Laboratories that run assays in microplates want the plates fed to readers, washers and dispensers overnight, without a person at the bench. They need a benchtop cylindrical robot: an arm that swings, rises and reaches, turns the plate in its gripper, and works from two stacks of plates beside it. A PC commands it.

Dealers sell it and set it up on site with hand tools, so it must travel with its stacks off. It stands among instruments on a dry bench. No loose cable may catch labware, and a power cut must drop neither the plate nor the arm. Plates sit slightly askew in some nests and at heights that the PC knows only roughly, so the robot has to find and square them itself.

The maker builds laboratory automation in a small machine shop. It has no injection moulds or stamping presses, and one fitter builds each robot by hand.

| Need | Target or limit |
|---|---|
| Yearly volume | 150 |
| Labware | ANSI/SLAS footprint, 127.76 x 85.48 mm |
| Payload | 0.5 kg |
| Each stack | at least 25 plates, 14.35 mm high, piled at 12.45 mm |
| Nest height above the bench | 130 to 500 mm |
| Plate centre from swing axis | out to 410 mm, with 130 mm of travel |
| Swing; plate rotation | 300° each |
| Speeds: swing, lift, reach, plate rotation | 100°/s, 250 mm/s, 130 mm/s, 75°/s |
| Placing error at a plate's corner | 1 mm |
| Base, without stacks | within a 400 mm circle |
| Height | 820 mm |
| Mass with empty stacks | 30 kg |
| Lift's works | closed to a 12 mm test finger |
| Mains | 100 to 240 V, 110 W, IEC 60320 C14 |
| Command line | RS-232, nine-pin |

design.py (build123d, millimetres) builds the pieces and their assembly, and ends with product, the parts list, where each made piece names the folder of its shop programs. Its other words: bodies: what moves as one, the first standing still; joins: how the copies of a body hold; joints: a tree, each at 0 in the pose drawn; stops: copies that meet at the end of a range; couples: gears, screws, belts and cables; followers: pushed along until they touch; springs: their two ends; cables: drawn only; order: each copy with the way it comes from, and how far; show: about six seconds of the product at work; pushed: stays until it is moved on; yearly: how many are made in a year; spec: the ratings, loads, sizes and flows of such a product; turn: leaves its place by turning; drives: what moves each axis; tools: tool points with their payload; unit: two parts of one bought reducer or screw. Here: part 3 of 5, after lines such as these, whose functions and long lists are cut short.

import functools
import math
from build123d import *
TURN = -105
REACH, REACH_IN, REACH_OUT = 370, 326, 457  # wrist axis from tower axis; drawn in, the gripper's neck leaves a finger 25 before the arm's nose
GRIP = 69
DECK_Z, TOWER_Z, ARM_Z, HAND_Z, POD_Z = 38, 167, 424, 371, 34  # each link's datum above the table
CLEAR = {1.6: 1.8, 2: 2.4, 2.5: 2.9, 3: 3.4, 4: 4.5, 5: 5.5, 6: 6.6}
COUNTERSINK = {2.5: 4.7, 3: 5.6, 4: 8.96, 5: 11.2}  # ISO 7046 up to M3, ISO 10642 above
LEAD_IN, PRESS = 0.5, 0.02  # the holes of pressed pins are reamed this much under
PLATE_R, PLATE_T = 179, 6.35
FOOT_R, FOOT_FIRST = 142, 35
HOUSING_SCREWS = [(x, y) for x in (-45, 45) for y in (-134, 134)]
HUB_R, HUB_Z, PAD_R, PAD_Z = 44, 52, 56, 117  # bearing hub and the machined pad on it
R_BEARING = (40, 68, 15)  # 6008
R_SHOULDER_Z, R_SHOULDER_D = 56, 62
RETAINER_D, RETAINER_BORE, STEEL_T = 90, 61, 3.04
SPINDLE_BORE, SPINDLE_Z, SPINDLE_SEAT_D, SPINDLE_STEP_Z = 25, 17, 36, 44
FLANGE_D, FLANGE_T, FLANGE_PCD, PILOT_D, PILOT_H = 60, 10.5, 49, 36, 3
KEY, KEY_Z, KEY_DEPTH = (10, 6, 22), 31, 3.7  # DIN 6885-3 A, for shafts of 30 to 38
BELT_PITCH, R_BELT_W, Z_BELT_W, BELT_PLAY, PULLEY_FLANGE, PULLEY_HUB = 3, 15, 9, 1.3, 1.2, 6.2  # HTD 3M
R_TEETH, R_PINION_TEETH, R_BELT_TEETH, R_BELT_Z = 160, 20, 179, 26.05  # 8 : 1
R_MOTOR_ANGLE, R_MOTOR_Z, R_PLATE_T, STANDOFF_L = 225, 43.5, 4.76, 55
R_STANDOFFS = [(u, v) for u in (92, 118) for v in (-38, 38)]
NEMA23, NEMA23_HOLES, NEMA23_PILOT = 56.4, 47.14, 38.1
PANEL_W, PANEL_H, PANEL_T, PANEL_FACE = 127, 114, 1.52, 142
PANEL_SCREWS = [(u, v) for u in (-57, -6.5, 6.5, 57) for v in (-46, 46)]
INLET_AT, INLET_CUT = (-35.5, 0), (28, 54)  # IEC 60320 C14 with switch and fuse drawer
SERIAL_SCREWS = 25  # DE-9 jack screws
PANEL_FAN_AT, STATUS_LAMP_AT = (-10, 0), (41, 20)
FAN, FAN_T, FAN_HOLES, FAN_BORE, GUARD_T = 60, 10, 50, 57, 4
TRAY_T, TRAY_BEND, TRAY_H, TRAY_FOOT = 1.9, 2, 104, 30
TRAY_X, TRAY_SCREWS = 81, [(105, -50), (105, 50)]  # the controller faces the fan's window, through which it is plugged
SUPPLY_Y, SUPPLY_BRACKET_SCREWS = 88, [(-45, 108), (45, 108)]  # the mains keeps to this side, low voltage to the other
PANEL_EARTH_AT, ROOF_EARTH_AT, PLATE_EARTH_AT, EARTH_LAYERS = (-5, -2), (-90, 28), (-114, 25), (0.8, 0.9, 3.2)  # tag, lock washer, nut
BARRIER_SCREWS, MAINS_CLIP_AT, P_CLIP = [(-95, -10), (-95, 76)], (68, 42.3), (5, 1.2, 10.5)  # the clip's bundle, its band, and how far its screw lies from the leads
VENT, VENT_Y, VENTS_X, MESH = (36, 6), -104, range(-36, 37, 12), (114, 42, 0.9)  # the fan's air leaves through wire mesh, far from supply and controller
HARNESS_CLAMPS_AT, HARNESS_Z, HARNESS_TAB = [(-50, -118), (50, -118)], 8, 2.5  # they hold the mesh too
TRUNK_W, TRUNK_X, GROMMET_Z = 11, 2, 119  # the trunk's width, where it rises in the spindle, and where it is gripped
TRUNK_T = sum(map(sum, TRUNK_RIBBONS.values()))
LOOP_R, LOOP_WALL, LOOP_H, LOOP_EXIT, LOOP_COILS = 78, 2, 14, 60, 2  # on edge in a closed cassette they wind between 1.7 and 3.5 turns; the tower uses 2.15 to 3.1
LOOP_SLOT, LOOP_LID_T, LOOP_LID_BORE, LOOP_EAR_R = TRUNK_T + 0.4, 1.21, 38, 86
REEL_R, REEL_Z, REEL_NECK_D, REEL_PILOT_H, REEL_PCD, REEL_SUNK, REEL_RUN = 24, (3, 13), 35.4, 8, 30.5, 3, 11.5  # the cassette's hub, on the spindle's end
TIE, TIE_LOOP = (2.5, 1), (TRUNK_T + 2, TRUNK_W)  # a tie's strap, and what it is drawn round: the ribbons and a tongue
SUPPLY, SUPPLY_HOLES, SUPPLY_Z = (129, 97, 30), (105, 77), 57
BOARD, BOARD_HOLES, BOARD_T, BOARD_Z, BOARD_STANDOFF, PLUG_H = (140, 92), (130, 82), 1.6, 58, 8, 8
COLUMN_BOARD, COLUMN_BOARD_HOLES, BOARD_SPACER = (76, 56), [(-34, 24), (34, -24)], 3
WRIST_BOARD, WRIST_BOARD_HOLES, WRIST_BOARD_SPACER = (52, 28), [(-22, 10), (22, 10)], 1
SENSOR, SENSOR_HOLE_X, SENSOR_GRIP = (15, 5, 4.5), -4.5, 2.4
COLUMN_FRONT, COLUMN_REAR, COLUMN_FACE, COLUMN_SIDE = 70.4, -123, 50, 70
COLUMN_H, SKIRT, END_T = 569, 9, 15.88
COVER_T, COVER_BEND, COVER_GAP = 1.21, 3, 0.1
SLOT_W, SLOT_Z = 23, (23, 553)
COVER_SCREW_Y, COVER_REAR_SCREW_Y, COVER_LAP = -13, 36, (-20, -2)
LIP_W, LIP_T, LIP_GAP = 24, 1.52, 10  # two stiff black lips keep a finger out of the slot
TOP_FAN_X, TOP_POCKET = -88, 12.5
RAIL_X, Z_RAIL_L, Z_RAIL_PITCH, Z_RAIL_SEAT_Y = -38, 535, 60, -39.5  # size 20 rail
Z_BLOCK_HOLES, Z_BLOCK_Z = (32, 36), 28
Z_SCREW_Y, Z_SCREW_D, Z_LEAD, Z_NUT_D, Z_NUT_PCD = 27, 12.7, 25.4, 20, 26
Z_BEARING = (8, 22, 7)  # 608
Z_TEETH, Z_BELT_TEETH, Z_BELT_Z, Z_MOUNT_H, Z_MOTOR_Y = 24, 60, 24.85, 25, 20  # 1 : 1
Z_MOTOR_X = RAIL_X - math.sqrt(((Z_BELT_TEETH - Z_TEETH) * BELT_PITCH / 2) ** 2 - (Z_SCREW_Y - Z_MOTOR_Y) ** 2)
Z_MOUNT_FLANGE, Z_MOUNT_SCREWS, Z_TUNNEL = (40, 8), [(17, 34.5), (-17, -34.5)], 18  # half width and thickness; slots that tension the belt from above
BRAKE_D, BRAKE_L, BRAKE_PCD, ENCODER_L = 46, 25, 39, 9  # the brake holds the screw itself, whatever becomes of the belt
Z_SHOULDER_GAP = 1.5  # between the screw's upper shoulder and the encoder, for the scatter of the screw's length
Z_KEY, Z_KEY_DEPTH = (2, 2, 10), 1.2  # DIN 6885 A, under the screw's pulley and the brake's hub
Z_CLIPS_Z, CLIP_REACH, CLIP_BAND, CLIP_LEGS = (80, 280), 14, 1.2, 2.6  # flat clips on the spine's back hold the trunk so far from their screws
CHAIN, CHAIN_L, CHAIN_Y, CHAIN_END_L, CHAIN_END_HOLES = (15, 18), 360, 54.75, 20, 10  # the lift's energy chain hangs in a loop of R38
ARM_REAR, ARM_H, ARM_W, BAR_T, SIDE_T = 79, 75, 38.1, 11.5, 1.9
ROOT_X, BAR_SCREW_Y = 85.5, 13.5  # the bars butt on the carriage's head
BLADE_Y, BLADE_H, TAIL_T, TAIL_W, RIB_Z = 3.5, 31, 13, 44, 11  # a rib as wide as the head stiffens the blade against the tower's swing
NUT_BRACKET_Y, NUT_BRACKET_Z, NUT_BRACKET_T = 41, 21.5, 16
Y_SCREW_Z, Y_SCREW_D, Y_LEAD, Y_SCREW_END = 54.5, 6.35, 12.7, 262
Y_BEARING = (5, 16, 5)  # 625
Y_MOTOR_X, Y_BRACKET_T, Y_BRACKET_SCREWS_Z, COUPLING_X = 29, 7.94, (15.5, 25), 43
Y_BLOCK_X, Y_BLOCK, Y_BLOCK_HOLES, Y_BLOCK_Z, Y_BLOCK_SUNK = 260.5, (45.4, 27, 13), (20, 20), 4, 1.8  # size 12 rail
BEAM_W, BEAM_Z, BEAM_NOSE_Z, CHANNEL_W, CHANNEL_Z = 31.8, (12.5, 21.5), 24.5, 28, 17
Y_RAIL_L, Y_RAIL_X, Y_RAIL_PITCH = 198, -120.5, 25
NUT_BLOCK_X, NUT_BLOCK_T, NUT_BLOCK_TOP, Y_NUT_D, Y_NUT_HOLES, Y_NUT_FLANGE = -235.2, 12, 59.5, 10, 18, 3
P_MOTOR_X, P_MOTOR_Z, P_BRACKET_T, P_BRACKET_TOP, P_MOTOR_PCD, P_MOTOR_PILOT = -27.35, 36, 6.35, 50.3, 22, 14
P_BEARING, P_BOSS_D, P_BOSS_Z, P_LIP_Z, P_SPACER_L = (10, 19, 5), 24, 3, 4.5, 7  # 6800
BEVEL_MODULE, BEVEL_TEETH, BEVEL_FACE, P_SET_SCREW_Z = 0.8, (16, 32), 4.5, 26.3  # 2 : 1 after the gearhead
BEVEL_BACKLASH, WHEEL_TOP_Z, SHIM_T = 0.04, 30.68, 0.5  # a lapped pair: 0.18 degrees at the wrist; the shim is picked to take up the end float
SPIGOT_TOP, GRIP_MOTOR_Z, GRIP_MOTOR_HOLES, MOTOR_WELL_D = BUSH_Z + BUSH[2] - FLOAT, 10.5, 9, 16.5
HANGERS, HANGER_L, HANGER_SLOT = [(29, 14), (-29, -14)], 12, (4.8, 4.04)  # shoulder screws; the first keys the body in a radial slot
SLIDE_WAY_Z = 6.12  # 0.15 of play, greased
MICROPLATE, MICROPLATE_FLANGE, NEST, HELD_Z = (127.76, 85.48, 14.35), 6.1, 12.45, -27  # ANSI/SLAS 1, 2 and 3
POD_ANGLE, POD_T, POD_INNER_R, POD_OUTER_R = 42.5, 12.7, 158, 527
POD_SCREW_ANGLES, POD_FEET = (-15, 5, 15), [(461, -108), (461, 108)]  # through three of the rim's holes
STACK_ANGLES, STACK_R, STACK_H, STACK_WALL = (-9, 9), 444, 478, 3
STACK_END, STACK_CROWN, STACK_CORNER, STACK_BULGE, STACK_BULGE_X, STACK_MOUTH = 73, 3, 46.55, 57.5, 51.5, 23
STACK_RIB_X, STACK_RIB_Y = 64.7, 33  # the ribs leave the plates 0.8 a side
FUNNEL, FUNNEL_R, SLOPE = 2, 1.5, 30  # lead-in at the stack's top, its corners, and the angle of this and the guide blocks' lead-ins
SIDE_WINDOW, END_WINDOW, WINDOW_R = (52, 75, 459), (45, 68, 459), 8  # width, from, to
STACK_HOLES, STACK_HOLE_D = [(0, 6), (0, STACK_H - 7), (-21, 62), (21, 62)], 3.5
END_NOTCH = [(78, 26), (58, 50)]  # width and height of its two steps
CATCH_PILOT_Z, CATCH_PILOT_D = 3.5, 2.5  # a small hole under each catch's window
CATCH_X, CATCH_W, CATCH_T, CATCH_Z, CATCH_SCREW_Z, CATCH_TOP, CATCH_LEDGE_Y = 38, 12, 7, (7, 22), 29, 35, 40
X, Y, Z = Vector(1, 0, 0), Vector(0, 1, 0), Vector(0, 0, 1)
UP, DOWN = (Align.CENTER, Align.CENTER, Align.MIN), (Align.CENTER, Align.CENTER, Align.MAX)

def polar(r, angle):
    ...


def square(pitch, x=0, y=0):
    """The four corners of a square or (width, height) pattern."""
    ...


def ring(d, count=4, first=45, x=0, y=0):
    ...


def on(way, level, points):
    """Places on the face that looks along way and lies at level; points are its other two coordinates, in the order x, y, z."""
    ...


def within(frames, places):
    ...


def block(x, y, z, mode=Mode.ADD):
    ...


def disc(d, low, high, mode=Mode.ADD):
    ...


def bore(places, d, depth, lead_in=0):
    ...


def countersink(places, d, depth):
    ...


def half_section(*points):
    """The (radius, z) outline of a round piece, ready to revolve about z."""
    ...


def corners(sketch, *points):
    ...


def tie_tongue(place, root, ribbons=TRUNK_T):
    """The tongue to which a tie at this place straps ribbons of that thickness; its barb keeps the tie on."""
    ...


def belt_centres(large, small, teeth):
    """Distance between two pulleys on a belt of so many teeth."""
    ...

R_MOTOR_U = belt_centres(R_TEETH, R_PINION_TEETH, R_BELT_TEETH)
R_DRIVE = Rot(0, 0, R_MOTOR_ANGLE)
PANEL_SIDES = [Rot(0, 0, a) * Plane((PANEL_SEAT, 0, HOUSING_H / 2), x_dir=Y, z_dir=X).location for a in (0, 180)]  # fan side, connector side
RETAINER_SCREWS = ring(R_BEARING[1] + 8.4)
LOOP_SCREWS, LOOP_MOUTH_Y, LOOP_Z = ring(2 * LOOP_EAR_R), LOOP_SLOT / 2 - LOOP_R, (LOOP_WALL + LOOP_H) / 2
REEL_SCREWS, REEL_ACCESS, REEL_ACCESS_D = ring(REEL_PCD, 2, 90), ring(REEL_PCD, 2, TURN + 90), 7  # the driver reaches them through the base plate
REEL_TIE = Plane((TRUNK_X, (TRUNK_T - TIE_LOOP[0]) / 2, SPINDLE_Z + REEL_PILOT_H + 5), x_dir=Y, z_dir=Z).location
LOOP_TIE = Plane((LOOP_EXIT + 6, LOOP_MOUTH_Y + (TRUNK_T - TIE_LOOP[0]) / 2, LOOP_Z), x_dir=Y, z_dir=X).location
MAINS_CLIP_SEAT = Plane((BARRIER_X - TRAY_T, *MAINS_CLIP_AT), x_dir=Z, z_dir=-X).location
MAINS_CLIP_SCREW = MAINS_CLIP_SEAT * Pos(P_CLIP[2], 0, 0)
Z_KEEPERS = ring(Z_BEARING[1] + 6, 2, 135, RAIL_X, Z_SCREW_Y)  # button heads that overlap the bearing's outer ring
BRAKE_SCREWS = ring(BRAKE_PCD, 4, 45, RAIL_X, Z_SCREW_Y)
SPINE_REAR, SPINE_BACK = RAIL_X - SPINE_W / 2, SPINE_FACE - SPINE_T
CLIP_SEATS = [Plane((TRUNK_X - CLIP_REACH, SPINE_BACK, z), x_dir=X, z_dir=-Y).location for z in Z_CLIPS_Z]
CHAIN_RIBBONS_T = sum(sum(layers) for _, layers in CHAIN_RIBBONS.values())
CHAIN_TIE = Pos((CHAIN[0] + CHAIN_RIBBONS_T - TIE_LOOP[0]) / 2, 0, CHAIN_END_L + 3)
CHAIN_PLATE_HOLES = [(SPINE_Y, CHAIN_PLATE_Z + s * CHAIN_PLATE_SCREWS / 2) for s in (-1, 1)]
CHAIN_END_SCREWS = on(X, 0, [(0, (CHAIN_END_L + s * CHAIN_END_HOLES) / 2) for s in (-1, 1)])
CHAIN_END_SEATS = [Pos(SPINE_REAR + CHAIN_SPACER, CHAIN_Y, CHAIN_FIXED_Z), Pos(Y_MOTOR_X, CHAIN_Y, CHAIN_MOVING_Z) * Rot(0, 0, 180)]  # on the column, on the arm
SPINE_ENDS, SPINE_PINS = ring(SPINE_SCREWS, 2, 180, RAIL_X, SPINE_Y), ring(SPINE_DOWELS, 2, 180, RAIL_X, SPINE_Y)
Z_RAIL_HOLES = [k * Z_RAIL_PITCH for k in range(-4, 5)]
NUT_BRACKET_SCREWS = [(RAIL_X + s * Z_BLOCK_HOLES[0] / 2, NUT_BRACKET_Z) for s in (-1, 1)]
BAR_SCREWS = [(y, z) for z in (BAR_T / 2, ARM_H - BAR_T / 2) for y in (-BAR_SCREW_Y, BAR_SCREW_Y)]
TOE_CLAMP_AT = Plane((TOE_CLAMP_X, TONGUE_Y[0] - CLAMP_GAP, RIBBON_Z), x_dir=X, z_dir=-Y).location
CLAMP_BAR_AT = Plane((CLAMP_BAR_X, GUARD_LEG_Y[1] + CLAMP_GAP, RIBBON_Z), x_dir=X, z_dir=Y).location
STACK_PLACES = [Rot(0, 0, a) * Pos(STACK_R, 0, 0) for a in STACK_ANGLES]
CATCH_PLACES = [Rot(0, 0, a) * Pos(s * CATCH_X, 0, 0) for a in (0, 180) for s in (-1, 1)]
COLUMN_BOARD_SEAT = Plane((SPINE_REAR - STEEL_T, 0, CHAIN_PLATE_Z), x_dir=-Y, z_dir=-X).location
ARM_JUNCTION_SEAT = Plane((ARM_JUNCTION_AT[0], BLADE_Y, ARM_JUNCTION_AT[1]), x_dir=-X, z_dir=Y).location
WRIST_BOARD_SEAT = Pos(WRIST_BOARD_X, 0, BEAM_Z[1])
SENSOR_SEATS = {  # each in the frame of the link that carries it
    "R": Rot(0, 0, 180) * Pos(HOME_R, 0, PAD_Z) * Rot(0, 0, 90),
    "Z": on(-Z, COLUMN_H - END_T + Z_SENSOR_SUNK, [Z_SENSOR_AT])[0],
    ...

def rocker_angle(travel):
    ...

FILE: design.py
@functools.cache
def stack_profile():
    """The extrusion: a closed tube with corners that guide the plates, crowned ends, and sides that bulge round the jaws."""
    def outline(inset, convex, concave):
        crown, corner, bulge, step = STACK_END - inset, STACK_CORNER - inset, STACK_BULGE - inset, STACK_BULGE_X - inset
        end = crown - STACK_CROWN
        with BuildSketch() as shape:
            with BuildLine():
                for s in (-1, 1):
                    Polyline(*[(s * x, s * y) for x, y in ((end, corner), (step, corner), (step, bulge), (-step, bulge), (-step, corner), (-end, corner))])
                    ThreePointArc((s * end, -corner), (s * crown, 0), (s * end, corner))
            make_face()
            fillet(corners(shape, *square((2 * end, 2 * corner)), *square((2 * step, 2 * bulge))), convex)
            fillet(corners(shape, *square((2 * step, 2 * corner))), concave)
        return shape.sketch
    outside, inside = outline(0, 4, 1), outline(STACK_WALL, 1, 4)
    with BuildSketch() as profile:
        add(outside)
        add(inside, mode=Mode.SUBTRACT)
        with Locations(*square((2 * STACK_RIB_X + 6, 2 * STACK_RIB_Y))):
            SlotOverall(6, STACK_WALL)
    return profile.sketch


def make_stack():
    with BuildPart() as stack:
        extrude(stack_profile(), STACK_H)
        for wider in (0, FUNNEL):
            with BuildSketch(Plane.XY.offset(STACK_H - (FUNNEL - wider) / math.tan(math.radians(SLOPE)))):
                RectangleRounded(2 * (STACK_RIB_X + wider), 2 * (STACK_CORNER - STACK_WALL + wider), FUNNEL_R + wider)
        loft(ruled=True, mode=Mode.SUBTRACT)
        with BuildSketch(Plane.XZ):
            with Locations((0, sum(SIDE_WINDOW[1:]) / 2)):
                RectangleRounded(SIDE_WINDOW[0], SIDE_WINDOW[2] - SIDE_WINDOW[1], WINDOW_R)
            with Locations((-CATCH_X, sum(CATCH_Z) / 2), (CATCH_X, sum(CATCH_Z) / 2)):
                RectangleRounded(CATCH_W + 0.2, CATCH_Z[1] - CATCH_Z[0] + 0.2, 2)
            with Locations(*STACK_HOLES):
                Circle(STACK_HOLE_D / 2)
            with Locations((-CATCH_X, CATCH_PILOT_Z), (CATCH_X, CATCH_PILOT_Z)):
                Circle(CATCH_PILOT_D / 2)
        extrude(amount=STACK_BULGE, both=True, mode=Mode.SUBTRACT)
        with BuildSketch(Plane.YZ):
            with Locations((0, sum(END_WINDOW[1:]) / 2)):
                RectangleRounded(END_WINDOW[0], END_WINDOW[2] - END_WINDOW[1], WINDOW_R)
        extrude(amount=STACK_END, mode=Mode.SUBTRACT)
        with BuildSketch(Plane.YZ):  # the mouth in which the arm descends
            with Locations((0, END_WINDOW[1])):
                RectangleRounded(2 * STACK_MOUTH, STACK_H, WINDOW_R, align=(Align.CENTER, Align.MIN))
        extrude(amount=-STACK_END, mode=Mode.SUBTRACT)
        with BuildSketch(Plane.YZ):
            for width, height in END_NOTCH:
                RectangleRounded(width, 2 * height, WINDOW_R)
        extrude(amount=STACK_END, both=True, mode=Mode.SUBTRACT)
        countersink(within(CATCH_PLACES, on(Y, STACK_BULGE, [(0, CATCH_SCREW_Z)])), 3, STACK_WALL)
    return stack.part


def make_stack_catch():  # its ledge carries the plates when the stack is lifted off
    wall = STACK_BULGE - STACK_WALL
    with BuildPart() as catch:
        block((-CATCH_W / 2 - 0.5, CATCH_W / 2 + 0.5), (wall - CATCH_T, wall), (CATCH_Z[0] - 1, CATCH_TOP))
        block((-CATCH_W / 2 - 0.5, CATCH_W / 2 + 0.5), (CATCH_LEDGE_Y, wall), (CATCH_Z[0] - 1, CATCH_Z[1]))
        with BuildSketch(Plane.XZ.offset(-wall)):
            with Locations((0, sum(CATCH_Z) / 2)):
                RectangleRounded(CATCH_W, CATCH_Z[1] - CATCH_Z[0], 2)
        extrude(amount=1 - STACK_WALL)
        bore(on(Y, wall, [(0, CATCH_SCREW_Z)]), 3, CATCH_T)
    return catch.part


# ================================================================ bought: fasteners and bearings
def hexagon(across, low, high, mode=Mode.ADD):
    extrude(Plane.XY.offset(low) * Face(Wire.make_polygon(ring(across / math.cos(math.pi / 6), 6, 0))), high - low, dir=Z, mode=mode)


@functools.cache
def screw(size):
    """A standard screw by its name, the head's bearing face on z = 0."""
    kind, d, length = size.split()[0], *map(float, size.split()[1][1:].split("x"))
    tip = [(0, -length), (0.38 * d, -length), (d / 2, 0.12 * d - length)]
    with BuildPart() as made:
        if kind == "ISO4762":
            head, key = {1.6: (3, 1.5), 2: (3.8, 1.5), 2.5: (4.5, 2), 3: (5.5, 2.5), 4: (7, 3), 5: (8.5, 4), 6: (10, 5)}[d]
            revolve(half_section(*tip, (d / 2, 0), (head / 2, 0), (head / 2, 0.9 * d), (head / 2 - 0.08 * d, d), (0, d)), Axis.Z)
            hexagon(key, 0.45 * d, d, Mode.SUBTRACT)
        elif kind == "ISO7380":
            head, high, key = {2.5: (4.7, 1.35, 1.5), 3: (5.7, 1.65, 2), 4: (7.6, 2.2, 2.5), 5: (9.5, 2.75, 3)}[d]
            revolve(half_section(*tip, (d / 2, 0), (head / 2, 0), (head / 2, 0.15 * high), (0.44 * head, 0.5 * high), (0.34 * head, 0.82 * high), (0.22 * head, high), (0, high)), Axis.Z)
            hexagon(key, 0.4 * high, high, Mode.SUBTRACT)
        elif kind == "ISO4026":
            revolve(half_section(*tip, (d / 2, 0), (0, 0)), Axis.Z)
            hexagon(0.5 * d if d > 2 else 0.9, -0.39 * length, 0, Mode.SUBTRACT)
        else:
            head = COUNTERSINK[d]
            revolve(half_section(*tip, (d / 2, (d - head) / 2), (head / 2, 0), (0, 0)), Axis.Z)
            if kind == "ISO10642":
                hexagon({4: 2.5, 5: 3}[d], -0.44 * d, 0, Mode.SUBTRACT)
            else:
                block((-d / 2, d / 2), (-0.35, 0.35), (-1.1, 0), Mode.SUBTRACT)
                block((-0.35, 0.35), (-d / 2, d / 2), (-1.1, 0), Mode.SUBTRACT)
    return made.part


def hexagon_nut(d, across, high):
    with BuildPart() as nut:
        hexagon(across, 0, high)
        disc(d, 0, high, Mode.SUBTRACT)
    return nut.part


def dowel(d, length):
    with BuildPart() as pin:
        disc(d, 0, length)
        chamfer(pin.edges().filter_by(GeomType.CIRCLE), 0.1 * d)
    return pin.part


def sleeve(outside, inside, length):
    with BuildPart() as tube:
        disc(outside, 0, length)
        disc(inside, 0, length, Mode.SUBTRACT)
    return tube.part


def inner_ring(d, outside, width):
    return sleeve(d + 0.32 * (outside - d), d, width)


def outer_ring(d, outside, width):
    with BuildPart() as race:
        disc(outside, 0, width)
        chamfer(race.edges().filter_by(GeomType.CIRCLE), 0.3)
        disc(d + 0.32 * (outside - d) + 0.4, 0, width, Mode.SUBTRACT)
    return race.part


def circlip(groove, outside, thick, gap):
    with BuildPart() as clip:
        add(sleeve(outside, groove, thick))
        block((-gap / 2, gap / 2), (0, outside), (0, thick), Mode.SUBTRACT)
    return clip.part


def make_lock_nut():  # KM 8
    with BuildPart() as nut:
        revolve(half_section((20, 0), (24.2, 0), (29, -2.8), (29, -9), (20, -9)), Axis.Z)
        with PolarLocations(29, 4):
            Box(5, 6, 20, mode=Mode.SUBTRACT)
    return nut.part


def parallel_key(width, high, length):
    """Upright, its bottom face on x = 0."""
    with BuildPart() as key:
        with BuildSketch(Plane.YZ):
            SlotOverall(length, width, rotation=90)
        extrude(amount=high)
    return key.part


def keyway(d, key, sunk):
    """In a hub of bore d, along +x."""
    block((0, d / 2 + key[1] - sunk + 0.2), (-key[0] / 2, key[0] / 2), (-50, 50), Mode.SUBTRACT)


def hexagon_standoff(d, across, length):
    with BuildPart() as standoff:
        hexagon(across, -length, 0)
        disc(d, 0, 8)
        bore(on(-Z, -length, [(0, 0)]), d, 12)
    return standoff.part


def make_shoulder_screw():
    with BuildPart() as hanger:
        revolve(half_section((0, 4), (1.2, 4), (1.5, 3.7), (1.5, 0), (2, 0), (2, -HANGER_L), (3.5, -HANGER_L), (3.5, -HANGER_L - 3), (0, -HANGER_L - 3)), Axis.Z)
        hexagon(2, -HANGER_L - 3, -HANGER_L - 1, Mode.SUBTRACT)
    return hanger.part


def make_foot_stud():
    with BuildPart() as foot:
        revolve(half_section((0, 3), (12.5, 3), (12.5, 4.5), (7, 8.5), (7, 10), (4, 10), (4, 40), (0, 40)), Axis.Z)
        hexagon(13, 10, 14)
    return foot.part


def make_foot_pad():
    with BuildPart() as pad:
        disc(26, 0, 3)
    return pad.part

def make_cable_clip():
    """For flat cables: its seat on z = 0, the cables along y."""
    with BuildPart() as clip:
        block((-5, CLIP_REACH), (-5, 5), (0, CLIP_LEGS))
        with BuildSketch(Plane.XZ), Locations((CLIP_REACH, CLIP_BAND + TRUNK_T / 2)):
            RectangleRounded(TRUNK_W + 2 * CLIP_BAND, TRUNK_T + 2 * CLIP_BAND, CLIP_BAND)
        extrude(amount=5, both=True)
        block((CLIP_REACH - TRUNK_W / 2, CLIP_REACH + TRUNK_W / 2), (-5, 5), (CLIP_BAND, CLIP_BAND + TRUNK_T), Mode.SUBTRACT)
        bore(on(Z, CLIP_LEGS, [(0, 0)]), 4.4, CLIP_LEGS)
    return clip.part


def make_mains_clip():
    """A P-clip: its seat on z = 0, the leads along y."""
    d, band, reach = P_CLIP
    with BuildPart() as clip:
        with BuildSketch(Plane.XZ):
            Rectangle(reach + 5, CLIP_LEGS, align=Align.MIN)
            with Locations((0, d / 2 + band)):
                Circle(d / 2 + band)
                Circle(d / 2, mode=Mode.SUBTRACT)
        extrude(amount=5, both=True)
        bore(on(Z, CLIP_LEGS, [(reach, 0)]), 4.4, CLIP_LEGS)
    return clip.part


def make_clinch_nut():
    with BuildPart() as nut:
        disc(7.9, 0, 2)
        disc(5.4, -0.9, 0)
        disc(4, -0.9, 2, Mode.SUBTRACT)
    return nut.part


def cable_tie(thick, wide):
    """Drawn tight round a flat bundle that runs along z; its head lies toward +x."""
    with BuildPart() as tie:
        with BuildSketch():
            RectangleRounded(thick + 2 * TIE[1], wide + 2 * TIE[1], TIE[1])
            Rectangle(thick, wide, mode=Mode.SUBTRACT)
        extrude(amount=TIE[0] / 2, both=True)
        block((thick / 2, thick / 2 + 3.6), (-2.3, 2.3), (-2.25, 2.25))
        block((thick / 2 + TIE[1], thick / 2 + 3.6), (-1.3, 1.3), (-1.35, 1.35), Mode.SUBTRACT)  # the pawl's way
    return tie.part


def make_harness_clamp():
    with BuildPart() as clamp:
        block((-36, -5), (-5, 5), (0, HARNESS_Z + 5.5))
        block((-5, 5), (-5, 5), (0, HARNESS_TAB))
        block((-34, -7), (-5, 5), (HARNESS_Z - 3.5, HARNESS_Z + 3.5), Mode.SUBTRACT)
        bore(on(Z, HARNESS_TAB, [(0, 0)]), 4.4, HARNESS_TAB)
    return clamp.part


def make_vent_mesh():
    with BuildPart() as mesh:
        Box(*MESH, align=UP)
        with GridLocations(1, 2, 1, 17):
            Box(VENTS_X[-1] - VENTS_X[0] + VENT[1], 1.5, MESH[2], align=UP, mode=Mode.SUBTRACT)
        bore(on(Z, MESH[2], [(x, y - VENT_Y) for x, y in HARNESS_CLAMPS_AT]), CLEAR[4], MESH[2])
    return mesh.part


def make_trunk_grommet():
    with BuildPart() as grommet:
        disc(SPINDLE_BORE + 0.4, 0, 12)
        block((TRUNK_X - TRUNK_W / 2, TRUNK_X + TRUNK_W / 2), (-2, 2), (0, 12), Mode.SUBTRACT)
    return grommet.part


def make_chain_end():
    """Its seat on x = 0; the links leave it downward at z = 0."""
    high, wide = CHAIN
    with BuildPart() as end:
        block((0, high), (-wide / 2, wide / 2), (0, CHAIN_END_L))
        block((2.5, high), (3 - wide / 2, wide / 2 - 3), (0, CHAIN_END_L), Mode.SUBTRACT)
        block((0, (high - CHAIN_RIBBONS_T) / 2), (-wide / 2, wide / 2), (CHAIN_END_L - 1.5, CHAIN_END_L))
        tie_tongue(CHAIN_TIE, 4, CHAIN_RIBBONS_T)
        countersink(within([Pos(2.5, 0, 0)], CHAIN_END_SCREWS), 3, 2.5)
    return end.part


def make_earth_tag():
    with BuildPart() as tag:
        disc(8, 0, 0.8)
        block((3, 16), (-2, 2), (0, 0.8))
        block((8, 16), (-2, 2), (0, 4))
        disc(4.3, 0, 0.8, Mode.SUBTRACT)
    return tag.part


# ================================================================ bought: drives
def stepper_case(side, length, pitch, hole, pilot, pilot_h, shaft):
    """The flange's face on z = 0, the body below, the lead's socket at -y."""
    with BuildPart() as case:
        with BuildSketch() as section:
            Rectangle(side, side)
            chamfer(section.vertices(), side / 12)
        extrude(amount=-length)
        if side == NEMA23:
            for a in range(45, 360, 90):
                with Locations(Rot(0, 0, a) * Pos(pitch / math.sqrt(2), 0, -5)):
                    Cylinder(4.8, length, align=DOWN, mode=Mode.SUBTRACT)
                    Box(side, 9.6, length, align=(Align.MIN, Align.CENTER, Align.MAX), mode=Mode.SUBTRACT)
        disc(pilot, 0, pilot_h)
        block((-6, 6), (-side / 2 - 3, 0), (2 - length, 9 - length))
        bore(on(Z, 0, square(pitch)), hole, 5 if side == NEMA23 else 4.5)
        disc(shaft + 0.2, -4, pilot_h, Mode.SUBTRACT)
    return case.part


def motor_shaft(d, length, flat):
    with BuildPart() as shaft:
        disc(d, -3.8, length)
        chamfer(shaft.edges().group_by(Axis.Z)[-1], 0.06 * d)
        block((d / 2 - 0.5, d), (-d, d), (length - flat, length), Mode.SUBTRACT)
    return shaft.part


def motor_can(d, top, length):
    """An encoder or a brake, with its socket."""
    with BuildPart() as can:
        disc(d, top - length, top)
        block((-5, 5), (-d / 2 - 1.5, 0), (top - length + 1.5, top - 1.5))
    return can.part


def make_lift_brake():
    with BuildPart() as brake:
        add(motor_can(BRAKE_D, 0, BRAKE_L))
        disc(Z_BEARING[1] - 3, -BRAKE_L + 3, 0, Mode.SUBTRACT)
        disc(10.4, -BRAKE_L, 0, Mode.SUBTRACT)
        bore(on(Z, 0, ring(BRAKE_PCD)), CLEAR[3], BRAKE_L)
    return brake.part


def make_lift_encoder():
    with BuildPart() as encoder:
        add(motor_can(30, -BRAKE_L, ENCODER_L))
        disc(10.4, -BRAKE_L - ENCODER_L, 0, Mode.SUBTRACT)
    return encoder.part


def make_brake_hub():
    with BuildPart() as hub:
        add(sleeve(Z_BEARING[1] - 3.4, Z_BEARING[0], BRAKE_L - 4))
        keyway(Z_BEARING[0], Z_KEY, Z_KEY_DEPTH)
    return hub.part


def make_wrist_motor():
    """A 28 mm stepper behind its planetary gearhead."""
    with BuildPart() as motor:
        disc(28, -28, 0)
        disc(P_MOTOR_PILOT, 0, 2)
        with BuildSketch(Plane.XY.offset(-28)) as section:
            Rectangle(28, 28)
            chamfer(section.vertices(), 2.5)
        extrude(amount=-32)
        bore(on(Z, 0, ring(P_MOTOR_PCD, 4, 0)), 3, 5)
        disc(5.2, -4, 2, Mode.SUBTRACT)
    return motor.part


def make_grip_motor():  # shaft toward +z
    with BuildPart() as motor:
        block((-6, 6), (-5, 5), (-9, 0))
        with BuildSketch(Plane.XY.offset(-9)):
            Circle(6)
            Rectangle(12, 10, mode=Mode.INTERSECT)
        extrude(amount=-15)
        disc(4, 0, 0.8)
        block((-6, 6), (-5, 5), (-25.5, -24))  # the encoder's board and its magnet
        disc(7, -27.5, -25.5)
        bore(on(Z, 0, ring(GRIP_MOTOR_HOLES, 2, 0)), 1.6, 1.5)
        disc(3.1, -4, 0.8, Mode.SUBTRACT)
    return motor.part


def belt_point(wheels, s, h):
    """The point s along a belt from the top of its first pulley, and h outside the pitch line."""
    (r1, r2), c = (n * BELT_PITCH / math.tau for n in wheels[:2]), belt_centres(*wheels)
    a = math.asin((r1 - r2) / c)
    run, wrap = c * math.cos(a), r2 * (math.pi - 2 * a)
    if s < run:
        return (r1 + h) * math.sin(a) + s * math.cos(a), (r1 + h) * math.cos(a) - s * math.sin(a)
    if s < run + wrap:
        t = math.pi / 2 - a - (s - run) / r2
        return c + (r2 + h) * math.cos(t), (r2 + h) * math.sin(t)
    if s < 2 * run + wrap:
        return c + (r2 + h) * math.sin(a) - (s - run - wrap) * math.cos(a), -(r2 + h) * math.cos(a) - (s - run - wrap) * math.sin(a)
    t = a - math.pi / 2 - (s - 2 * run - wrap) / r1
    return (r1 + h) * math.cos(t), (r1 + h) * math.sin(t)


def timing_belt(wheels, width):
    (r1, r2), c = (n * BELT_PITCH / math.tau + 0.8 for n in wheels[:2]), belt_centres(*wheels)
    a = math.asin((r1 - r2) / c)
    top1, top2 = (r1 * math.sin(a), r1 * math.cos(a)), (c + r2 * math.sin(a), r2 * math.cos(a))
    teeth = [belt_point(wheels, (k + 0.5) * BELT_PITCH + u, h) for k in range(wheels[2]) for u, h in ((-1, -0.38), (-0.5, -1.5), (0.5, -1.5), (1, -0.38))]
    with BuildPart() as belt:
        with BuildSketch():
            with BuildLine():
                Line(top1, top2)
                ThreePointArc(top2, (c + r2, 0), (top2[0], -top2[1]))
                Line((top2[0], -top2[1]), (top1[0], -top1[1]))
                ThreePointArc((top1[0], -top1[1]), (-r1, 0), top1)
            make_face()
            Polygon(*teeth[::-1], align=None, mode=Mode.SUBTRACT)
        extrude(amount=width / 2, both=True)
    return belt.part


def groove_angle(wheels, second):
    """Where one of the belt's teeth lies on its first or second pulley."""
    x, y = (max if second else min)(belt_point(wheels, (k + 0.5) * BELT_PITCH, 0) for k in range(wheels[2]))
    return math.degrees(math.atan2(y, x - second * belt_centres(*wheels)))


R_WHEELS, Z_WHEELS = (R_TEETH, R_PINION_TEETH, R_BELT_TEETH), (Z_TEETH, Z_TEETH, Z_BELT_TEETH)
R_PULLEY_TOP, Z_PULLEY_TOP = ((width + BELT_PLAY) / 2 + PULLEY_FLANGE for width in (R_BELT_W, Z_BELT_W))
Z_BELT_ANGLE = math.degrees(math.atan2(Z_SCREW_Y - Z_MOTOR_Y, RAIL_X - Z_MOTOR_X))


def toothed_wheel(teeth, phase, width, flanges):
    """The belt's middle on z = 0; flanges are -1 below and 1 above."""
    r, face = teeth * BELT_PITCH / math.tau - 0.38, (width + BELT_PLAY) / 2
    shape = ((-1.05, 0), (-0.6, -1.28), (0.6, -1.28), (1.05, 0))
    with BuildPart() as wheel:
        with BuildSketch():
            Polygon(*[polar(r + h, phase + k * 360 / teeth + math.degrees(u / r)) for k in range(teeth) for u, h in shape], align=None)
        extrude(amount=face, both=True)
        for s in flanges:
            disc(2 * r + 4, *sorted((s * face, s * (face + PULLEY_FLANGE))))
    return wheel.part


def timing_pulley(teeth, phase, width, d, hub, hub_l=PULLEY_HUB, grub=3, flanges=(-1, 1)):
    """The hub above, its set screw along +x."""
    top = (width + BELT_PLAY) / 2 + PULLEY_FLANGE
    with BuildPart() as pulley:
        add(toothed_wheel(teeth, phase, width, flanges))
        disc(hub, top, top + hub_l)
        disc(d, -top, top + hub_l, Mode.SUBTRACT)
        bore(on(X, hub / 2, [(0, top + hub_l / 2)]), grub, hub / 2)
    return pulley.part


R_HUB_D, R_HUB_L = 54, SPINDLE_STEP_Z - R_BELT_Z - R_PULLEY_TOP


def make_tower_pulley():
    with BuildPart() as pulley:
        add(timing_pulley(R_TEETH, groove_angle(R_WHEELS, False) + R_MOTOR_ANGLE - TURN, R_BELT_W, SPINDLE_SEAT_D, R_HUB_D, R_HUB_L, 4))
        keyway(SPINDLE_SEAT_D, KEY, KEY_DEPTH)
        revolve(half_section((R_HUB_D / 2, 4 - R_PULLEY_TOP), (70, 4 - R_PULLEY_TOP), (70, R_PULLEY_TOP), (R_HUB_D / 2, R_PULLEY_TOP)), Axis.Z, mode=Mode.SUBTRACT)
    return pulley.part


def make_lift_pulley():  # keyed, and shut in between the screw's shoulder and its bearing; the belt drops on over its open top
    with BuildPart() as pulley:
        add(toothed_wheel(Z_TEETH, groove_angle(Z_WHEELS, True) + Z_BELT_ANGLE, Z_BELT_W, [-1]))
        disc(12, END_T - Z_BELT_Z, 0)
        disc(Z_BEARING[0], -Z_BELT_Z, Z_BELT_Z, Mode.SUBTRACT)
        keyway(Z_BEARING[0], Z_KEY, Z_KEY_DEPTH)
    return pulley.part


def rail_bar(width, high, waist, length, play=0):
    w, n = width / 2 + play, waist / 2 + play
    half = [(w, -play), (w, 0.45 * high), (n, 0.58 * high), (n, 0.68 * high), (w, 0.8 * high), (w, high + play)]
    return Solid.extrude(Plane.YZ.offset(-length / 2) * Face(Wire.make_polygon(half + [(-y, z) for y, z in half[::-1]])), X * length)


def profile_rail(section, length, holes, hole, head, sunk):
    with BuildPart() as rail:
        add(rail_bar(*section, length))
        bore(on(Z, section[1], [(x, 0) for x in holes]), hole, section[1])
        bore(on(Z, section[1], [(x, 0) for x in holes]), head, sunk)
    return rail.part


def rail_block(section, size, steel, gap, holes, thread, deep):
    length, width, high = size
    with BuildPart() as runner:
        block((-steel / 2, steel / 2), (-width / 2, width / 2), (gap, high))
        block((-length / 2, length / 2), (0.3 - width / 2, width / 2 - 0.3), (gap, high - 0.4))
        add(rail_bar(*section, length, 0.05), mode=Mode.SUBTRACT)
        bore(on(Z, high, square(holes)), thread, deep)
    return runner.part


Z_RAIL, Y_RAIL = (20, 17.5, 14.6), (12, 8, 10)
Z_THREAD = (Z_BELT_Z + Z_PULLEY_TOP - PULLEY_FLANGE, COLUMN_H - END_T - BRAKE_L - ENCODER_L - Z_SHOULDER_GAP)
Z_CIRCLIP_Z = END_T - Z_BEARING[2] - 0.8
Z_KEYS = on(Z, Z_THREAD[0] - 7, [(Z_BEARING[0] / 2 - Z_KEY_DEPTH, 0)]) + on(Z, COLUMN_H - END_T - BRAKE_L / 2, [(Z_BEARING[0] / 2 - Z_KEY_DEPTH, 0)])


def make_lift_screw():
    """Sold with its ends machined: journals of 8 h6, each with a keyway."""
    top = COLUMN_H - END_T + Z_BEARING[2] + 0.5
    with BuildPart() as lead:
        revolve(half_section((0, 5), (3.5, 5), (4, 5.5), (4, Z_CIRCLIP_Z - 0.1), (3.8, Z_CIRCLIP_Z - 0.1), (3.8, Z_CIRCLIP_Z + 0.8), (4, Z_CIRCLIP_Z + 0.8), (4, Z_THREAD[0]),
                             (Z_SCREW_D / 2, Z_THREAD[0]), (Z_SCREW_D / 2, Z_THREAD[1]), (4, Z_THREAD[1]), (4, top - LEAD_IN), (4 - LEAD_IN, top), (0, top)), Axis.Z)
        add([place * parallel_key(*Z_KEY) for place in Z_KEYS], mode=Mode.SUBTRACT)
    return lead.part


def make_lift_nut():
    with BuildPart() as nut:
        disc(Z_NUT_D, -20, 0)
        disc(32, 0, 5)
        disc(Z_SCREW_D + 0.1, -20, 5, Mode.SUBTRACT)
        bore(on(Z, 5, ring(Z_NUT_PCD)), CLEAR[3], 5)
    return nut.part


Y_SPACER_L = 2  # brings the clip out behind the carriage's head
Y_CLIP_X = ROOT_X - Y_BEARING[2] - Y_SPACER_L - 0.7


def make_reach_screw():
    """Along z, at the distances from the tower's axis at which it lies."""
    start = COUPLING_X + 11
    with BuildPart() as lead:
        revolve(half_section((0, start), (2.5, start), (2.5, Y_CLIP_X - 0.05), (2, Y_CLIP_X - 0.05), (2, Y_CLIP_X + 0.7), (2.5, Y_CLIP_X + 0.7), (2.5, ROOT_X),
                             (Y_SCREW_D / 2, ROOT_X), (Y_SCREW_D / 2, Y_SCREW_END - 1), (2, Y_SCREW_END), (0, Y_SCREW_END)), Axis.Z)
        block((2, 3), (-3, 3), (start, start + 9), Mode.SUBTRACT)
    return lead.part


def make_reach_nut():
    with BuildPart() as nut:
        disc(Y_NUT_D, -NUT_BLOCK_T, 0)
        with BuildSketch():
            SlotCenterToCenter(Y_NUT_HOLES, Y_NUT_D)
        extrude(amount=Y_NUT_FLANGE)
        disc(Y_SCREW_D + 0.1, -NUT_BLOCK_T, Y_NUT_FLANGE, Mode.SUBTRACT)
        bore(on(Z, Y_NUT_FLANGE, ring(Y_NUT_HOLES, 2, 0)), CLEAR[3], Y_NUT_FLANGE)
    return nut.part


COUPLING_SCREWS = (3.5, 16.5)


def make_coupling():
    with BuildPart() as coupling:
        add(sleeve(16, 5, 20))
        for k, z in enumerate((7, 9, 11, 13)):
            with Locations(Rot(0, 0, 90 * k) * Pos(4, 0, z)):
                Box(12, 18, 0.5, mode=Mode.SUBTRACT)
        bore(on(X, 8, [(0, z) for z in COUPLING_SCREWS]), 3, 8)
    return coupling.part


def bevel_gear(teeth, mate, d, hub, grub_z, phase):
    """A straight bevel gear with its apex at the origin and its body below. hub is its (radius, z) outline, ending at the bore."""
    m, cone = BEVEL_MODULE, math.atan2(teeth, mate)
    far = m * math.hypot(teeth, mate) / 2
    near, virtual = 1 - BEVEL_FACE / far, m * teeth / 2 / math.cos(cone)
    base = virtual * math.cos(math.radians(20))
    involute = lambda r: math.tan(a := math.acos(min(base / r, 1))) - a
    half = lambda h: (virtual + h) * ((math.pi * m - BEVEL_BACKLASH) / 4 / virtual + involute(virtual) - involute(virtual + h))
    at = lambda h, k=1: (k * (far * math.sin(cone) + h * math.cos(cone)), k * (h * math.sin(cone) - far * math.cos(cone)))
    flank = [(h * m, half(h * m)) for h in (-1.45, -0.6, -0.2, 0.2, 0.55, 0.9)]
    section = lambda k: Wire.make_polygon([(at(h, k)[0], k * w, at(h, k)[1]) for h, w in flank + [(h, -w) for h, w in flank[::-1]]])
    tooth = Solid.make_loft([section(0.995), section(near + 0.005)], ruled=True)
    with BuildPart() as gear:
        revolve(half_section((d / 2, at(-1.9 * m, near)[1]), at(-1.9 * m, near), at(-1.25 * m, near), at(-1.25 * m), at(-2 * m), (hub[0][0], at(-2 * m)[1]), *hub), Axis.Z)
        add([Rot(0, 0, phase + k * 360 / teeth) * tooth for k in range(teeth)])
        bore(on(X, hub[0][0], [(0, grub_z)]), 3, hub[0][0])
    return gear.part


P_WHEEL_HUB = [(8, BEAM_Z[1] + 0.6 - P_MOTOR_Z), (6.3, BEAM_Z[1] + 0.6 - P_MOTOR_Z), (6.3, BEAM_Z[1] - P_MOTOR_Z), (5, BEAM_Z[1] - P_MOTOR_Z)]
P_PINION_HUB, P_PINION_SCREW = [(5.5, -20), (2.5, -20)], -17


# ================================================================ bought: electrics
def make_sensor():
    with BuildPart() as sensor:
        Box(*SENSOR, align=UP)
        bore([Pos(SENSOR_HOLE_X, 0, SENSOR[2])], 2.2, SENSOR[2])
        bore([Pos(SENSOR_HOLE_X, 0, SENSOR[2])], 4, SENSOR[2] - SENSOR_GRIP)
    return sensor.part


def make_supply():
    length, width, high = SUPPLY
    with BuildPart() as supply:
        Box(*SUPPLY, align=UP)
        block((length / 2 - 17, length / 2), (-width / 2 + 2, width / 2 - 2), (8, high), Mode.SUBTRACT)
        block((length / 2 - 15, length / 2 - 1), (-34, 34), (8, 20))
        block((length / 2 - 16, length / 2), (-35, 35), (20, 21.5))  # the terminals' cover
        with Locations(Pos(-8.5, 0, high)), GridLocations(1, 9, 1, 9):
            Box(92, 3, 2, mode=Mode.SUBTRACT)
        bore(on(-Z, 0, square(SUPPLY_HOLES)), 3, 3)
    return supply.part


def make_fan():
    with BuildPart() as fan:
        with BuildSketch():
            RectangleRounded(FAN, FAN, 4)
            Circle(FAN_BORE / 2, mode=Mode.SUBTRACT)
            Circle(13)
            with GridLocations(FAN_HOLES, FAN_HOLES, 2, 2):
                Circle(1.75, mode=Mode.SUBTRACT)
        extrude(amount=-FAN_T)
        with PolarLocations(20, 3), Locations((0, 0, -1)):
            Box(19, 3, 2)
        with PolarLocations(19.5, 7), Locations(Pos(0, 0, -6) * Rot(25, 0, 0)):
            Box(15.5, 14, 0.8)
    return fan.part


def make_fan_guard():
    with BuildPart() as guard:
        with BuildSketch():
            RectangleRounded(FAN, FAN, 4)
            for r in (28, 21, 14):
                Circle(r, mode=Mode.SUBTRACT)
                Circle(r - 4.5)
            for a in (45, 135):
                Rectangle(FAN + 4, 2.5, rotation=a)
        extrude(amount=GUARD_T)
        countersink(on(Z, GUARD_T, square(FAN_HOLES)), 3, GUARD_T)
    return guard.part


INLET_PINS = [(-7, -15), (7, -15), (0, -19)]


def make_inlet():
    """Fuse door at the top, rocker in the middle, C14 at the bottom."""
    w, h = INLET_CUT[0] / 2 - 0.1, INLET_CUT[1] / 2 - 0.1
    with BuildPart() as inlet:
        with BuildSketch():
            RectangleRounded(32, 58, 3)
        extrude(amount=3)
        with BuildSketch():
            RectangleRounded(2 * w, 2 * h, 1.5)
        extrude(amount=-26)
        with BuildSketch(Plane.XZ):
            for s in (-1, 1):
                Polygon(*[(s * (w - 1), -PANEL_T), (s * (w + 0.6), -PANEL_T), (s * w, -8), (s * (w - 1), -8)][::-s], align=None)
        extrude(amount=6, both=True)
        with BuildSketch(Plane.XY.offset(3)):
            Polygon((-12, -9.5), (-12, -20), (-7, -25.5), (7, -25.5), (12, -20), (12, -9.5), align=None)
        extrude(amount=-17, mode=Mode.SUBTRACT)
        for x, y in INLET_PINS:
            block((x - 1, x + 1), (y - 2, y + 2), (-14, 0))
            block((x - 0.4, x + 0.4), (y - 2.4, y + 2.4), (-33, -26))
        block((-13, 13), (8, 27), (3, 3.6))
        block((-4.5, 4.5), (16.5, 20), (3.2, 3.6), Mode.SUBTRACT)  # the door's window
        for s in (-1, 1):
            block((s * 11, s * 12.5), (27, 30.5), (0, 2))  # its two lugs
        block((-9.5, 9.5), (-7, 6), (2, 3), Mode.SUBTRACT)  # the rocker's well
        with Locations(Pos(0, -0.5, 3) * Rot(0, 9, 0)):
            Box(16, 11, 4)
    return inlet.part


BOOT_Z = (-41, -12)


def make_inlet_boot():  # it is stretched over the inlet's body
    w, h = INLET_CUT[0] - 1.6, INLET_CUT[1] - 1.6
    with BuildPart() as boot:
        with BuildSketch(Plane.XY.offset(BOOT_Z[0])):
            RectangleRounded(w + 3.8, h + 3.8, 2.7)
        extrude(amount=BOOT_Z[1] - BOOT_Z[0])
        with BuildSketch(Plane.XY.offset(BOOT_Z[1])):
            RectangleRounded(w, h, 1.5)
        extrude(amount=BOOT_Z[0] - BOOT_Z[1] + 1.2, mode=Mode.SUBTRACT)
        bore(on(-Z, BOOT_Z[0], INLET_PINS), 3, 1.2)
    return boot.part


def panel_fitting(d, head, high, length, contacts=0):
    """A lamp with its lens, or a round socket with its contacts."""
    with BuildPart() as fitting:
        disc(head, 0, high)
        chamfer(fitting.edges().group_by(Axis.Z)[-1], high / 3)
        disc(d, -length, 0)
        if contacts:
            revolve(half_section((3, -6), (4.2, -6), (4.2, high), (3, high)), Axis.Z, mode=Mode.SUBTRACT)
            bore(on(Z, high, ring(3.6, contacts)), 0.9, 5)
    return fitting.part


def make_serial_socket():  # DE-9, its flange behind the panel
    with BuildPart() as socket:
        block((-15.4, 15.4), (-6.25, 6.25), (-3, 0))
        block((-9.5, 9.5), (-5.3, 5.3), (-10, -3))
        with BuildSketch() as shell:
            Polygon((-7.6, -4), (7.6, -4), (9, 4), (-9, 4), align=None)
            fillet(shell.vertices(), 2.4)
        extrude(amount=6)
        bore(on(Z, 6, [(2.77 * k, 1.42) for k in range(-2, 3)] + [(2.77 * (k + 0.5), -1.42) for k in range(-2, 2)]), 1.2, 4)
        bore(on(Z, 0, ring(SERIAL_SCREWS, 2, 0)), 3, 3)
    return socket.part


def make_jack_screw():
    with BuildPart() as jack:
        hexagon(4.75, 0, 4.5)
        disc(3, -5, 0)
        disc(2.8, 1, 4.5, Mode.SUBTRACT)
    return jack.part


# ================================================================ labware
def make_microplate():
    length, width, high = MICROPLATE
    with BuildPart() as plate:
        with BuildSketch():
            RectangleRounded(length, width, 2)
        extrude(amount=MICROPLATE_FLANGE)
        with BuildSketch():
            RectangleRounded(length - 3.4, width - 3.4, 1.5)
        extrude(amount=high)
        with BuildSketch():
            RectangleRounded(length - 3, width - 3, 1.5)
        extrude(amount=high - NEST, mode=Mode.SUBTRACT)
    return plate.part


def labware_box(inset, high):
    with BuildPart() as box:
        with BuildSketch():
            RectangleRounded(MICROPLATE[0] - 2 * inset, MICROPLATE[1] - 2 * inset, 2)
        extrude(amount=high)
    return box.part


# ================================================================ where things sit
BASE, POD = Pos(0, 0, DECK_Z), Rot(0, 0, POD_ANGLE) * Pos(0, 0, POD_Z)
SPINDLE, TOWER, ARM = (Rot(0, 0, TURN) * Pos(0, 0, z) for z in (DECK_Z, TOWER_Z, ARM_Z))
TIP, HAND = ARM * Pos(REACH, 0, 0), Rot(0, 0, TURN) * Pos(REACH, 0, HAND_Z)
FLIP = Rot(180, 0, 0)
FAN_SIDE, PLUG_SIDE = (BASE * side for side in PANEL_SIDES)
FACE_UP = Pos(0, 0, PANEL_T)
R_PLATE = BASE * R_DRIVE * Pos(0, 0, R_MOTOR_Z)
R_MOTOR = R_PLATE * Pos(R_MOTOR_U, 0, 0) * FLIP * Rot(0, 0, -90)
R_ROTOR, R_PINION = R_PLATE * Pos(R_MOTOR_U, 0, 0) * FLIP, BASE * R_DRIVE * Pos(R_MOTOR_U, 0, R_BELT_Z)
R_PULLEY = SPINDLE * Pos(0, 0, R_BELT_Z)
R_BEARINGS = [BASE * Pos(0, 0, z) for z in (R_SHOULDER_Z, PAD_Z - R_BEARING[2])]
SUPPLY_AT = BASE * Plane((0, SUPPLY_Y, SUPPLY_Z), x_dir=-X, z_dir=Y).location
BOARD_AT = BASE * Plane((TRAY_X + BOARD_STANDOFF, 0, BOARD_Z), x_dir=Y, z_dir=X).location
MAINS_CLIP, CLINCH_NUT = BASE * MAINS_CLIP_SEAT, BASE * MAINS_CLIP_SCREW * Pos(0, 0, -TRAY_T) * FLIP
EARTH_STUD = PLUG_SIDE * Pos(*PANEL_EARTH_AT, PANEL_T) * FLIP
BONDS = [BASE * Pos(*ROOF_EARTH_AT, R_MOTOR_Z + STANDOFF_L) * FLIP, BASE * Pos(*PLATE_EARTH_AT, 0)]  # screws in bare pads of the housing and the base plate
EARTH_TAGS = [*[EARTH_STUD * Pos(0, 0, PANEL_T + k * sum(EARTH_LAYERS)) * Rot(0, 0, a) for k, a in enumerate((95, 250, 60))],  # each with a lock washer and nut of its own
              BONDS[0] * Rot(0, 0, 150), BONDS[1] * Rot(0, 0, 235), BONDS[1] * Pos(0, 0, EARTH_LAYERS[0]) * Rot(0, 0, 85)]
BOND_WASHERS = [bond * Pos(0, 0, tags * EARTH_LAYERS[0]) for tags, bond in enumerate(BONDS, 1)]
HARNESS_CLAMPS = [BASE * Pos(x, y, MESH[2]) * Rot(0, 0, -90) for x, y in HARNESS_CLAMPS_AT]
FEET = [Pos(x, y, 0) for x, y in ring(2 * FOOT_R, 4, FOOT_FIRST)] + [Rot(0, 0, POD_ANGLE) * Pos(x, y, 0) for x, y in POD_FEET]
TOP_PLATE = TOWER * Pos(0, 0, COLUMN_H - END_T)
FANS = [FAN_SIDE * Pos(*PANEL_FAN_AT, 0), TOP_PLATE * Pos(TOP_FAN_X, 0, TOP_POCKET)]
GUARDS = [FANS[0] * FACE_UP, TOP_PLATE * Pos(TOP_FAN_X, 0, END_T)]
Z_RAIL_AT = TOWER * Plane((RAIL_X, Z_RAIL_SEAT_Y, COLUMN_H / 2), x_dir=Z, z_dir=Y).location
Z_BLOCK = ARM * Plane((RAIL_X, Z_RAIL_SEAT_Y, Z_BLOCK_Z), x_dir=Z, z_dir=Y).location
Z_SCREW, Z_MOUNT = TOWER * Pos(RAIL_X, Z_SCREW_Y, 0), TOWER * Pos(Z_MOTOR_X, Z_MOTOR_Y, END_T)
Z_MOTOR = Z_MOUNT * Pos(0, 0, Z_MOUNT_H) * FLIP * Rot(0, 0, 180)
Z_BELT, Z_PULLEY = TOWER * Pos(Z_MOTOR_X, Z_MOTOR_Y, Z_BELT_Z), Z_SCREW * Pos(0, 0, Z_BELT_Z)
Z_PINION, BRAKE = Z_BELT * Rot(0, 0, 180), Z_SCREW * Pos(0, 0, COLUMN_H - END_T) * Rot(0, 0, -90)
Z_BEARINGS = [Z_SCREW * Pos(0, 0, z) for z in (END_T - Z_BEARING[2], COLUMN_H - END_T)]
Z_NUT = ARM * Pos(RAIL_X, Z_SCREW_Y, NUT_BRACKET_Z - NUT_BRACKET_T / 2) * FLIP
CLIPS = within([TOWER], CLIP_SEATS)
CHAIN_ENDS = [TOWER * CHAIN_END_SEATS[0], ARM * CHAIN_END_SEATS[1]]
RIBBON_TIES = [BASE * LOOP_TIE, SPINDLE * REEL_TIE, *within(CHAIN_ENDS, [CHAIN_TIE])]
TOE_CLAMP, CLAMP_BAR_ON = ARM * TOE_CLAMP_AT, TIP * CLAMP_BAR_AT
LIPS = [TOWER * Plane((COLUMN_FRONT - COVER_T * (s > 0), s * (LIP_GAP + LIP_W) / 2, sum(SLOT_Z) / 2), x_dir=Z, z_dir=-X).location for s in (1, -1)]
Y_AXIS = ARM * Plane((0, 0, Y_SCREW_Z), x_dir=Z, z_dir=X).location  # its z runs outward along the reach screw
Y_MOTOR, Y_BEARING_AT, COUPLING = (Y_AXIS * Pos(0, 0, x) for x in (Y_MOTOR_X, ROOT_X - Y_BEARING[2], COUPLING_X))
Y_NUT = TIP * on(X, NUT_BLOCK_X + NUT_BLOCK_T, [(0, Y_SCREW_Z)])[0]
Y_RAIL_AT, Y_BLOCK_AT = TIP * Pos(Y_RAIL_X, 0, CHANNEL_Z) * FLIP, ARM * Pos(Y_BLOCK_X, 0, CHANNEL_Z) * FLIP
P_APEX = TIP * Plane((0, 0, P_MOTOR_Z), x_dir=Z, z_dir=X).location
P_MOTOR = P_APEX * Pos(0, 0, P_MOTOR_X)
P_BEARINGS = [TIP * Pos(0, 0, z) for z in (P_LIP_Z, P_LIP_Z + P_BEARING[2] + P_SPACER_L)]
GRIP_MOTOR = HAND * Pos(0, 0, GRIP_MOTOR_Z) * FLIP
CAM, JAWS = HAND * Rot(0, 0, GRIP), [HAND, HAND * Rot(0, 0, 180)]
ROCKER = HAND * Pos(0, 0, SLIDE_WAY_Z) * Rot(0, 0, rocker_angle(0))
COLUMN_BOARD_AT, JUNCTION_AT, WRIST_BOARD_AT = (seat * Pos(0, 0, spacer) for seat, spacer in (
    (TOWER * COLUMN_BOARD_SEAT, BOARD_SPACER), (ARM * ARM_JUNCTION_SEAT, BOARD_SPACER), (TIP * WRIST_BOARD_SEAT, WRIST_BOARD_SPACER)))
SENSORS = {name: frame * SENSOR_SEATS[name] for name, frame in (("R", BASE), ("Z", TOWER), ("Y", ARM), ("P", TIP), ("contact", HAND), ("grip", HAND))}
STACKS = within([POD], STACK_PLACES)


def at(frame, way, level, points):
    return within([frame], on(way, level, points))


def grub(frame, r, z, length):
    """A set screw along the frame's x, its tip on a flat at r."""
    return at(frame, X, r + length, [(0, z)])


def cover_screws(way, level, y):
    return at(TOWER, way, level, [(y, END_T / 2), (y, COLUMN_H - END_T / 2)])


SCREWS = {  # what it holds: size, body, places
    "housing": ("ISO10642 M5x16", "base", at(BASE, -Z, -PLATE_T, HOUSING_SCREWS)),
    "retainer": ("ISO10642 M4x12", "base", at(BASE, Z, PAD_Z + STEEL_T, RETAINER_SCREWS)),
    "tower motor": ("ISO4762 M4x10", "base", at(R_PLATE, Z, 5, square(NEMA23_HOLES, R_MOTOR_U))),
    "tower motor plate": ("ISO4762 M5x12", "base", at(R_PLATE, -Z, -R_PLATE_T, R_STANDOFFS)),
    "tower pinion": ("ISO4026 M3x4", "tower rotor", grub(R_PINION, 6.35 / 2 - 0.5, R_PULLEY_TOP + PULLEY_HUB / 2, 4)),
    "tower pulley": ("ISO4026 M4x6", "tower", grub(R_PULLEY, SPINDLE_SEAT_D / 2 + KEY[1] - KEY_DEPTH, R_PULLEY_TOP + R_HUB_L / 2, 6)),
    "tray": ("ISO4762 M4x8", "base", at(BASE, Z, TRAY_T, TRAY_SCREWS)),
    "supply bracket": ("ISO4762 M4x8", "base", at(BASE, Z, TRAY_T, SUPPLY_BRACKET_SCREWS)),
    "barrier": ("ISO4762 M4x8", "base", at(BASE, Z, TRAY_T, BARRIER_SCREWS)),
    "mains clip": ("ISO7380 M4x8", "base", [BASE * MAINS_CLIP_SCREW * Pos(0, 0, CLIP_LEGS)]),

    "cassette": ("ISO7380 M4x20", "base", at(BASE, Z, LOOP_H + LOOP_LID_T, LOOP_SCREWS)),
    "loop hub": ("ISO4762 M2.5x16", "tower", at(SPINDLE, -Z, REEL_Z[0] + REEL_SUNK, REEL_SCREWS)),
    "harness clamps": ("ISO4762 M4x8", "base", within(HARNESS_CLAMPS, [Pos(0, 0, HARNESS_TAB)])),
    "housing bond": ("ISO4762 M4x8", "base", [BOND_WASHERS[0] * Pos(0, 0, EARTH_LAYERS[1])]),
    "plate bond": ("ISO4762 M4x8", "base", [BOND_WASHERS[1] * Pos(0, 0, EARTH_LAYERS[1])]),
    "supply": ("ISO7380 M3x4", "base", at(SUPPLY_AT, -Z, -TRAY_T, square(SUPPLY_HOLES))),  # short, for the supply's live board lies behind its holes
    "controller": ("ISO7380 M3x6", "base", at(BOARD_AT, Z, BOARD_T, square(BOARD_HOLES))),
    "fan panel": ("ISO7046 M3x12", "base", at(FAN_SIDE, Z, PANEL_T + STEEL_T, PANEL_SCREWS)),
    "connector panel": ("ISO7046 M3x12", "base", at(PLUG_SIDE, Z, PANEL_T + STEEL_T, PANEL_SCREWS)),
    "base fan": ("ISO7046 M3x20", "base", at(GUARDS[0], Z, GUARD_T, square(FAN_HOLES))),
    "column fan": ("ISO7046 M3x20", "tower", at(GUARDS[1], Z, GUARD_T, square(FAN_HOLES))),
    "column": ("ISO4762 M5x16", "tower", at(TOWER, Z, END_T - 5.5, ring(FLANGE_PCD))),
    "spine foot": ("ISO4762 M6x20", "tower", at(TOWER, -Z, 6.5, SPINE_ENDS)),
    "spine top": ("ISO4762 M6x20", "tower", at(TOWER, Z, COLUMN_H - 6.5, SPINE_ENDS)),
    "lift rail": ("ISO4762 M5x25", "tower", at(Z_RAIL_AT, Z, Z_RAIL[1] - 8.5, [(x, 0) for x in Z_RAIL_HOLES])),
    "lift bearing": ("ISO7380 M4x8", "tower", at(TOWER, Z, END_T, Z_KEEPERS)),
    "brake": ("ISO4762 M3x30", "tower", at(TOP_PLATE, -Z, -BRAKE_L, BRAKE_SCREWS)),
    "lift mount": ("ISO4762 M4x14", "tower", at(Z_MOUNT, Z, Z_MOUNT_FLANGE[1], Z_MOUNT_SCREWS)),
    "lift motor": ("ISO4762 M4x14", "tower", at(Z_MOTOR, -Z, -5, square(NEMA23_HOLES))),
    "lift pinion": ("ISO4026 M3x4", "lift rotor", grub(Z_PINION, 6.35 / 2 - 0.5, Z_PULLEY_TOP + PULLEY_HUB / 2, 4)),
    "cable clips": ("ISO7380 M4x10", "tower", within(CLIPS, [Pos(0, 0, CLIP_LEGS)])),
    "chain plate": ("ISO7380 M4x10", "tower", at(TOWER, -X, SPINE_REAR - STEEL_T, CHAIN_PLATE_HOLES)),
    "fixed chain end": ("ISO7046 M3x14", "tower", within([CHAIN_ENDS[0] * Pos(2.5, 0, 0)], CHAIN_END_SCREWS)),
    "moving chain end": ("ISO7046 M3x8", "carriage", within([CHAIN_ENDS[1] * Pos(2.5, 0, 0)], CHAIN_END_SCREWS)),
    "column board": ("ISO7380 M2.5x8", "tower", at(COLUMN_BOARD_AT, Z, BOARD_T, COLUMN_BOARD_HOLES)),
    "cover front": ("ISO7380 M3x8", "tower", cover_screws(X, COLUMN_FRONT + COVER_T, COVER_SCREW_Y)),
    "cover rear": ("ISO7380 M3x8", "tower", cover_screws(-X, COLUMN_REAR, COVER_REAR_SCREW_Y) + cover_screws(-X, COLUMN_REAR, -COVER_REAR_SCREW_Y)),
    "carriage": ("ISO4762 M5x12", "carriage", at(ARM, Y, BLADE_Y - 5.7, square(Z_BLOCK_HOLES, RAIL_X, Z_BLOCK_Z))),
    "nut bracket": ("ISO7380 M5x45", "carriage", at(ARM, Y, NUT_BRACKET_Y, NUT_BRACKET_SCREWS)),
    "lift nut": ("ISO4762 M3x10", "carriage", at(Z_NUT, Z, 5, ring(Z_NUT_PCD))),
    "bottom bar": ("ISO7380 M4x14", "carriage", at(ARM, -X, ARM_REAR, BAR_SCREWS[:2])),
    "top bar": ("ISO7380 M4x14", "carriage", at(ARM, -X, ARM_REAR, BAR_SCREWS[2:])),
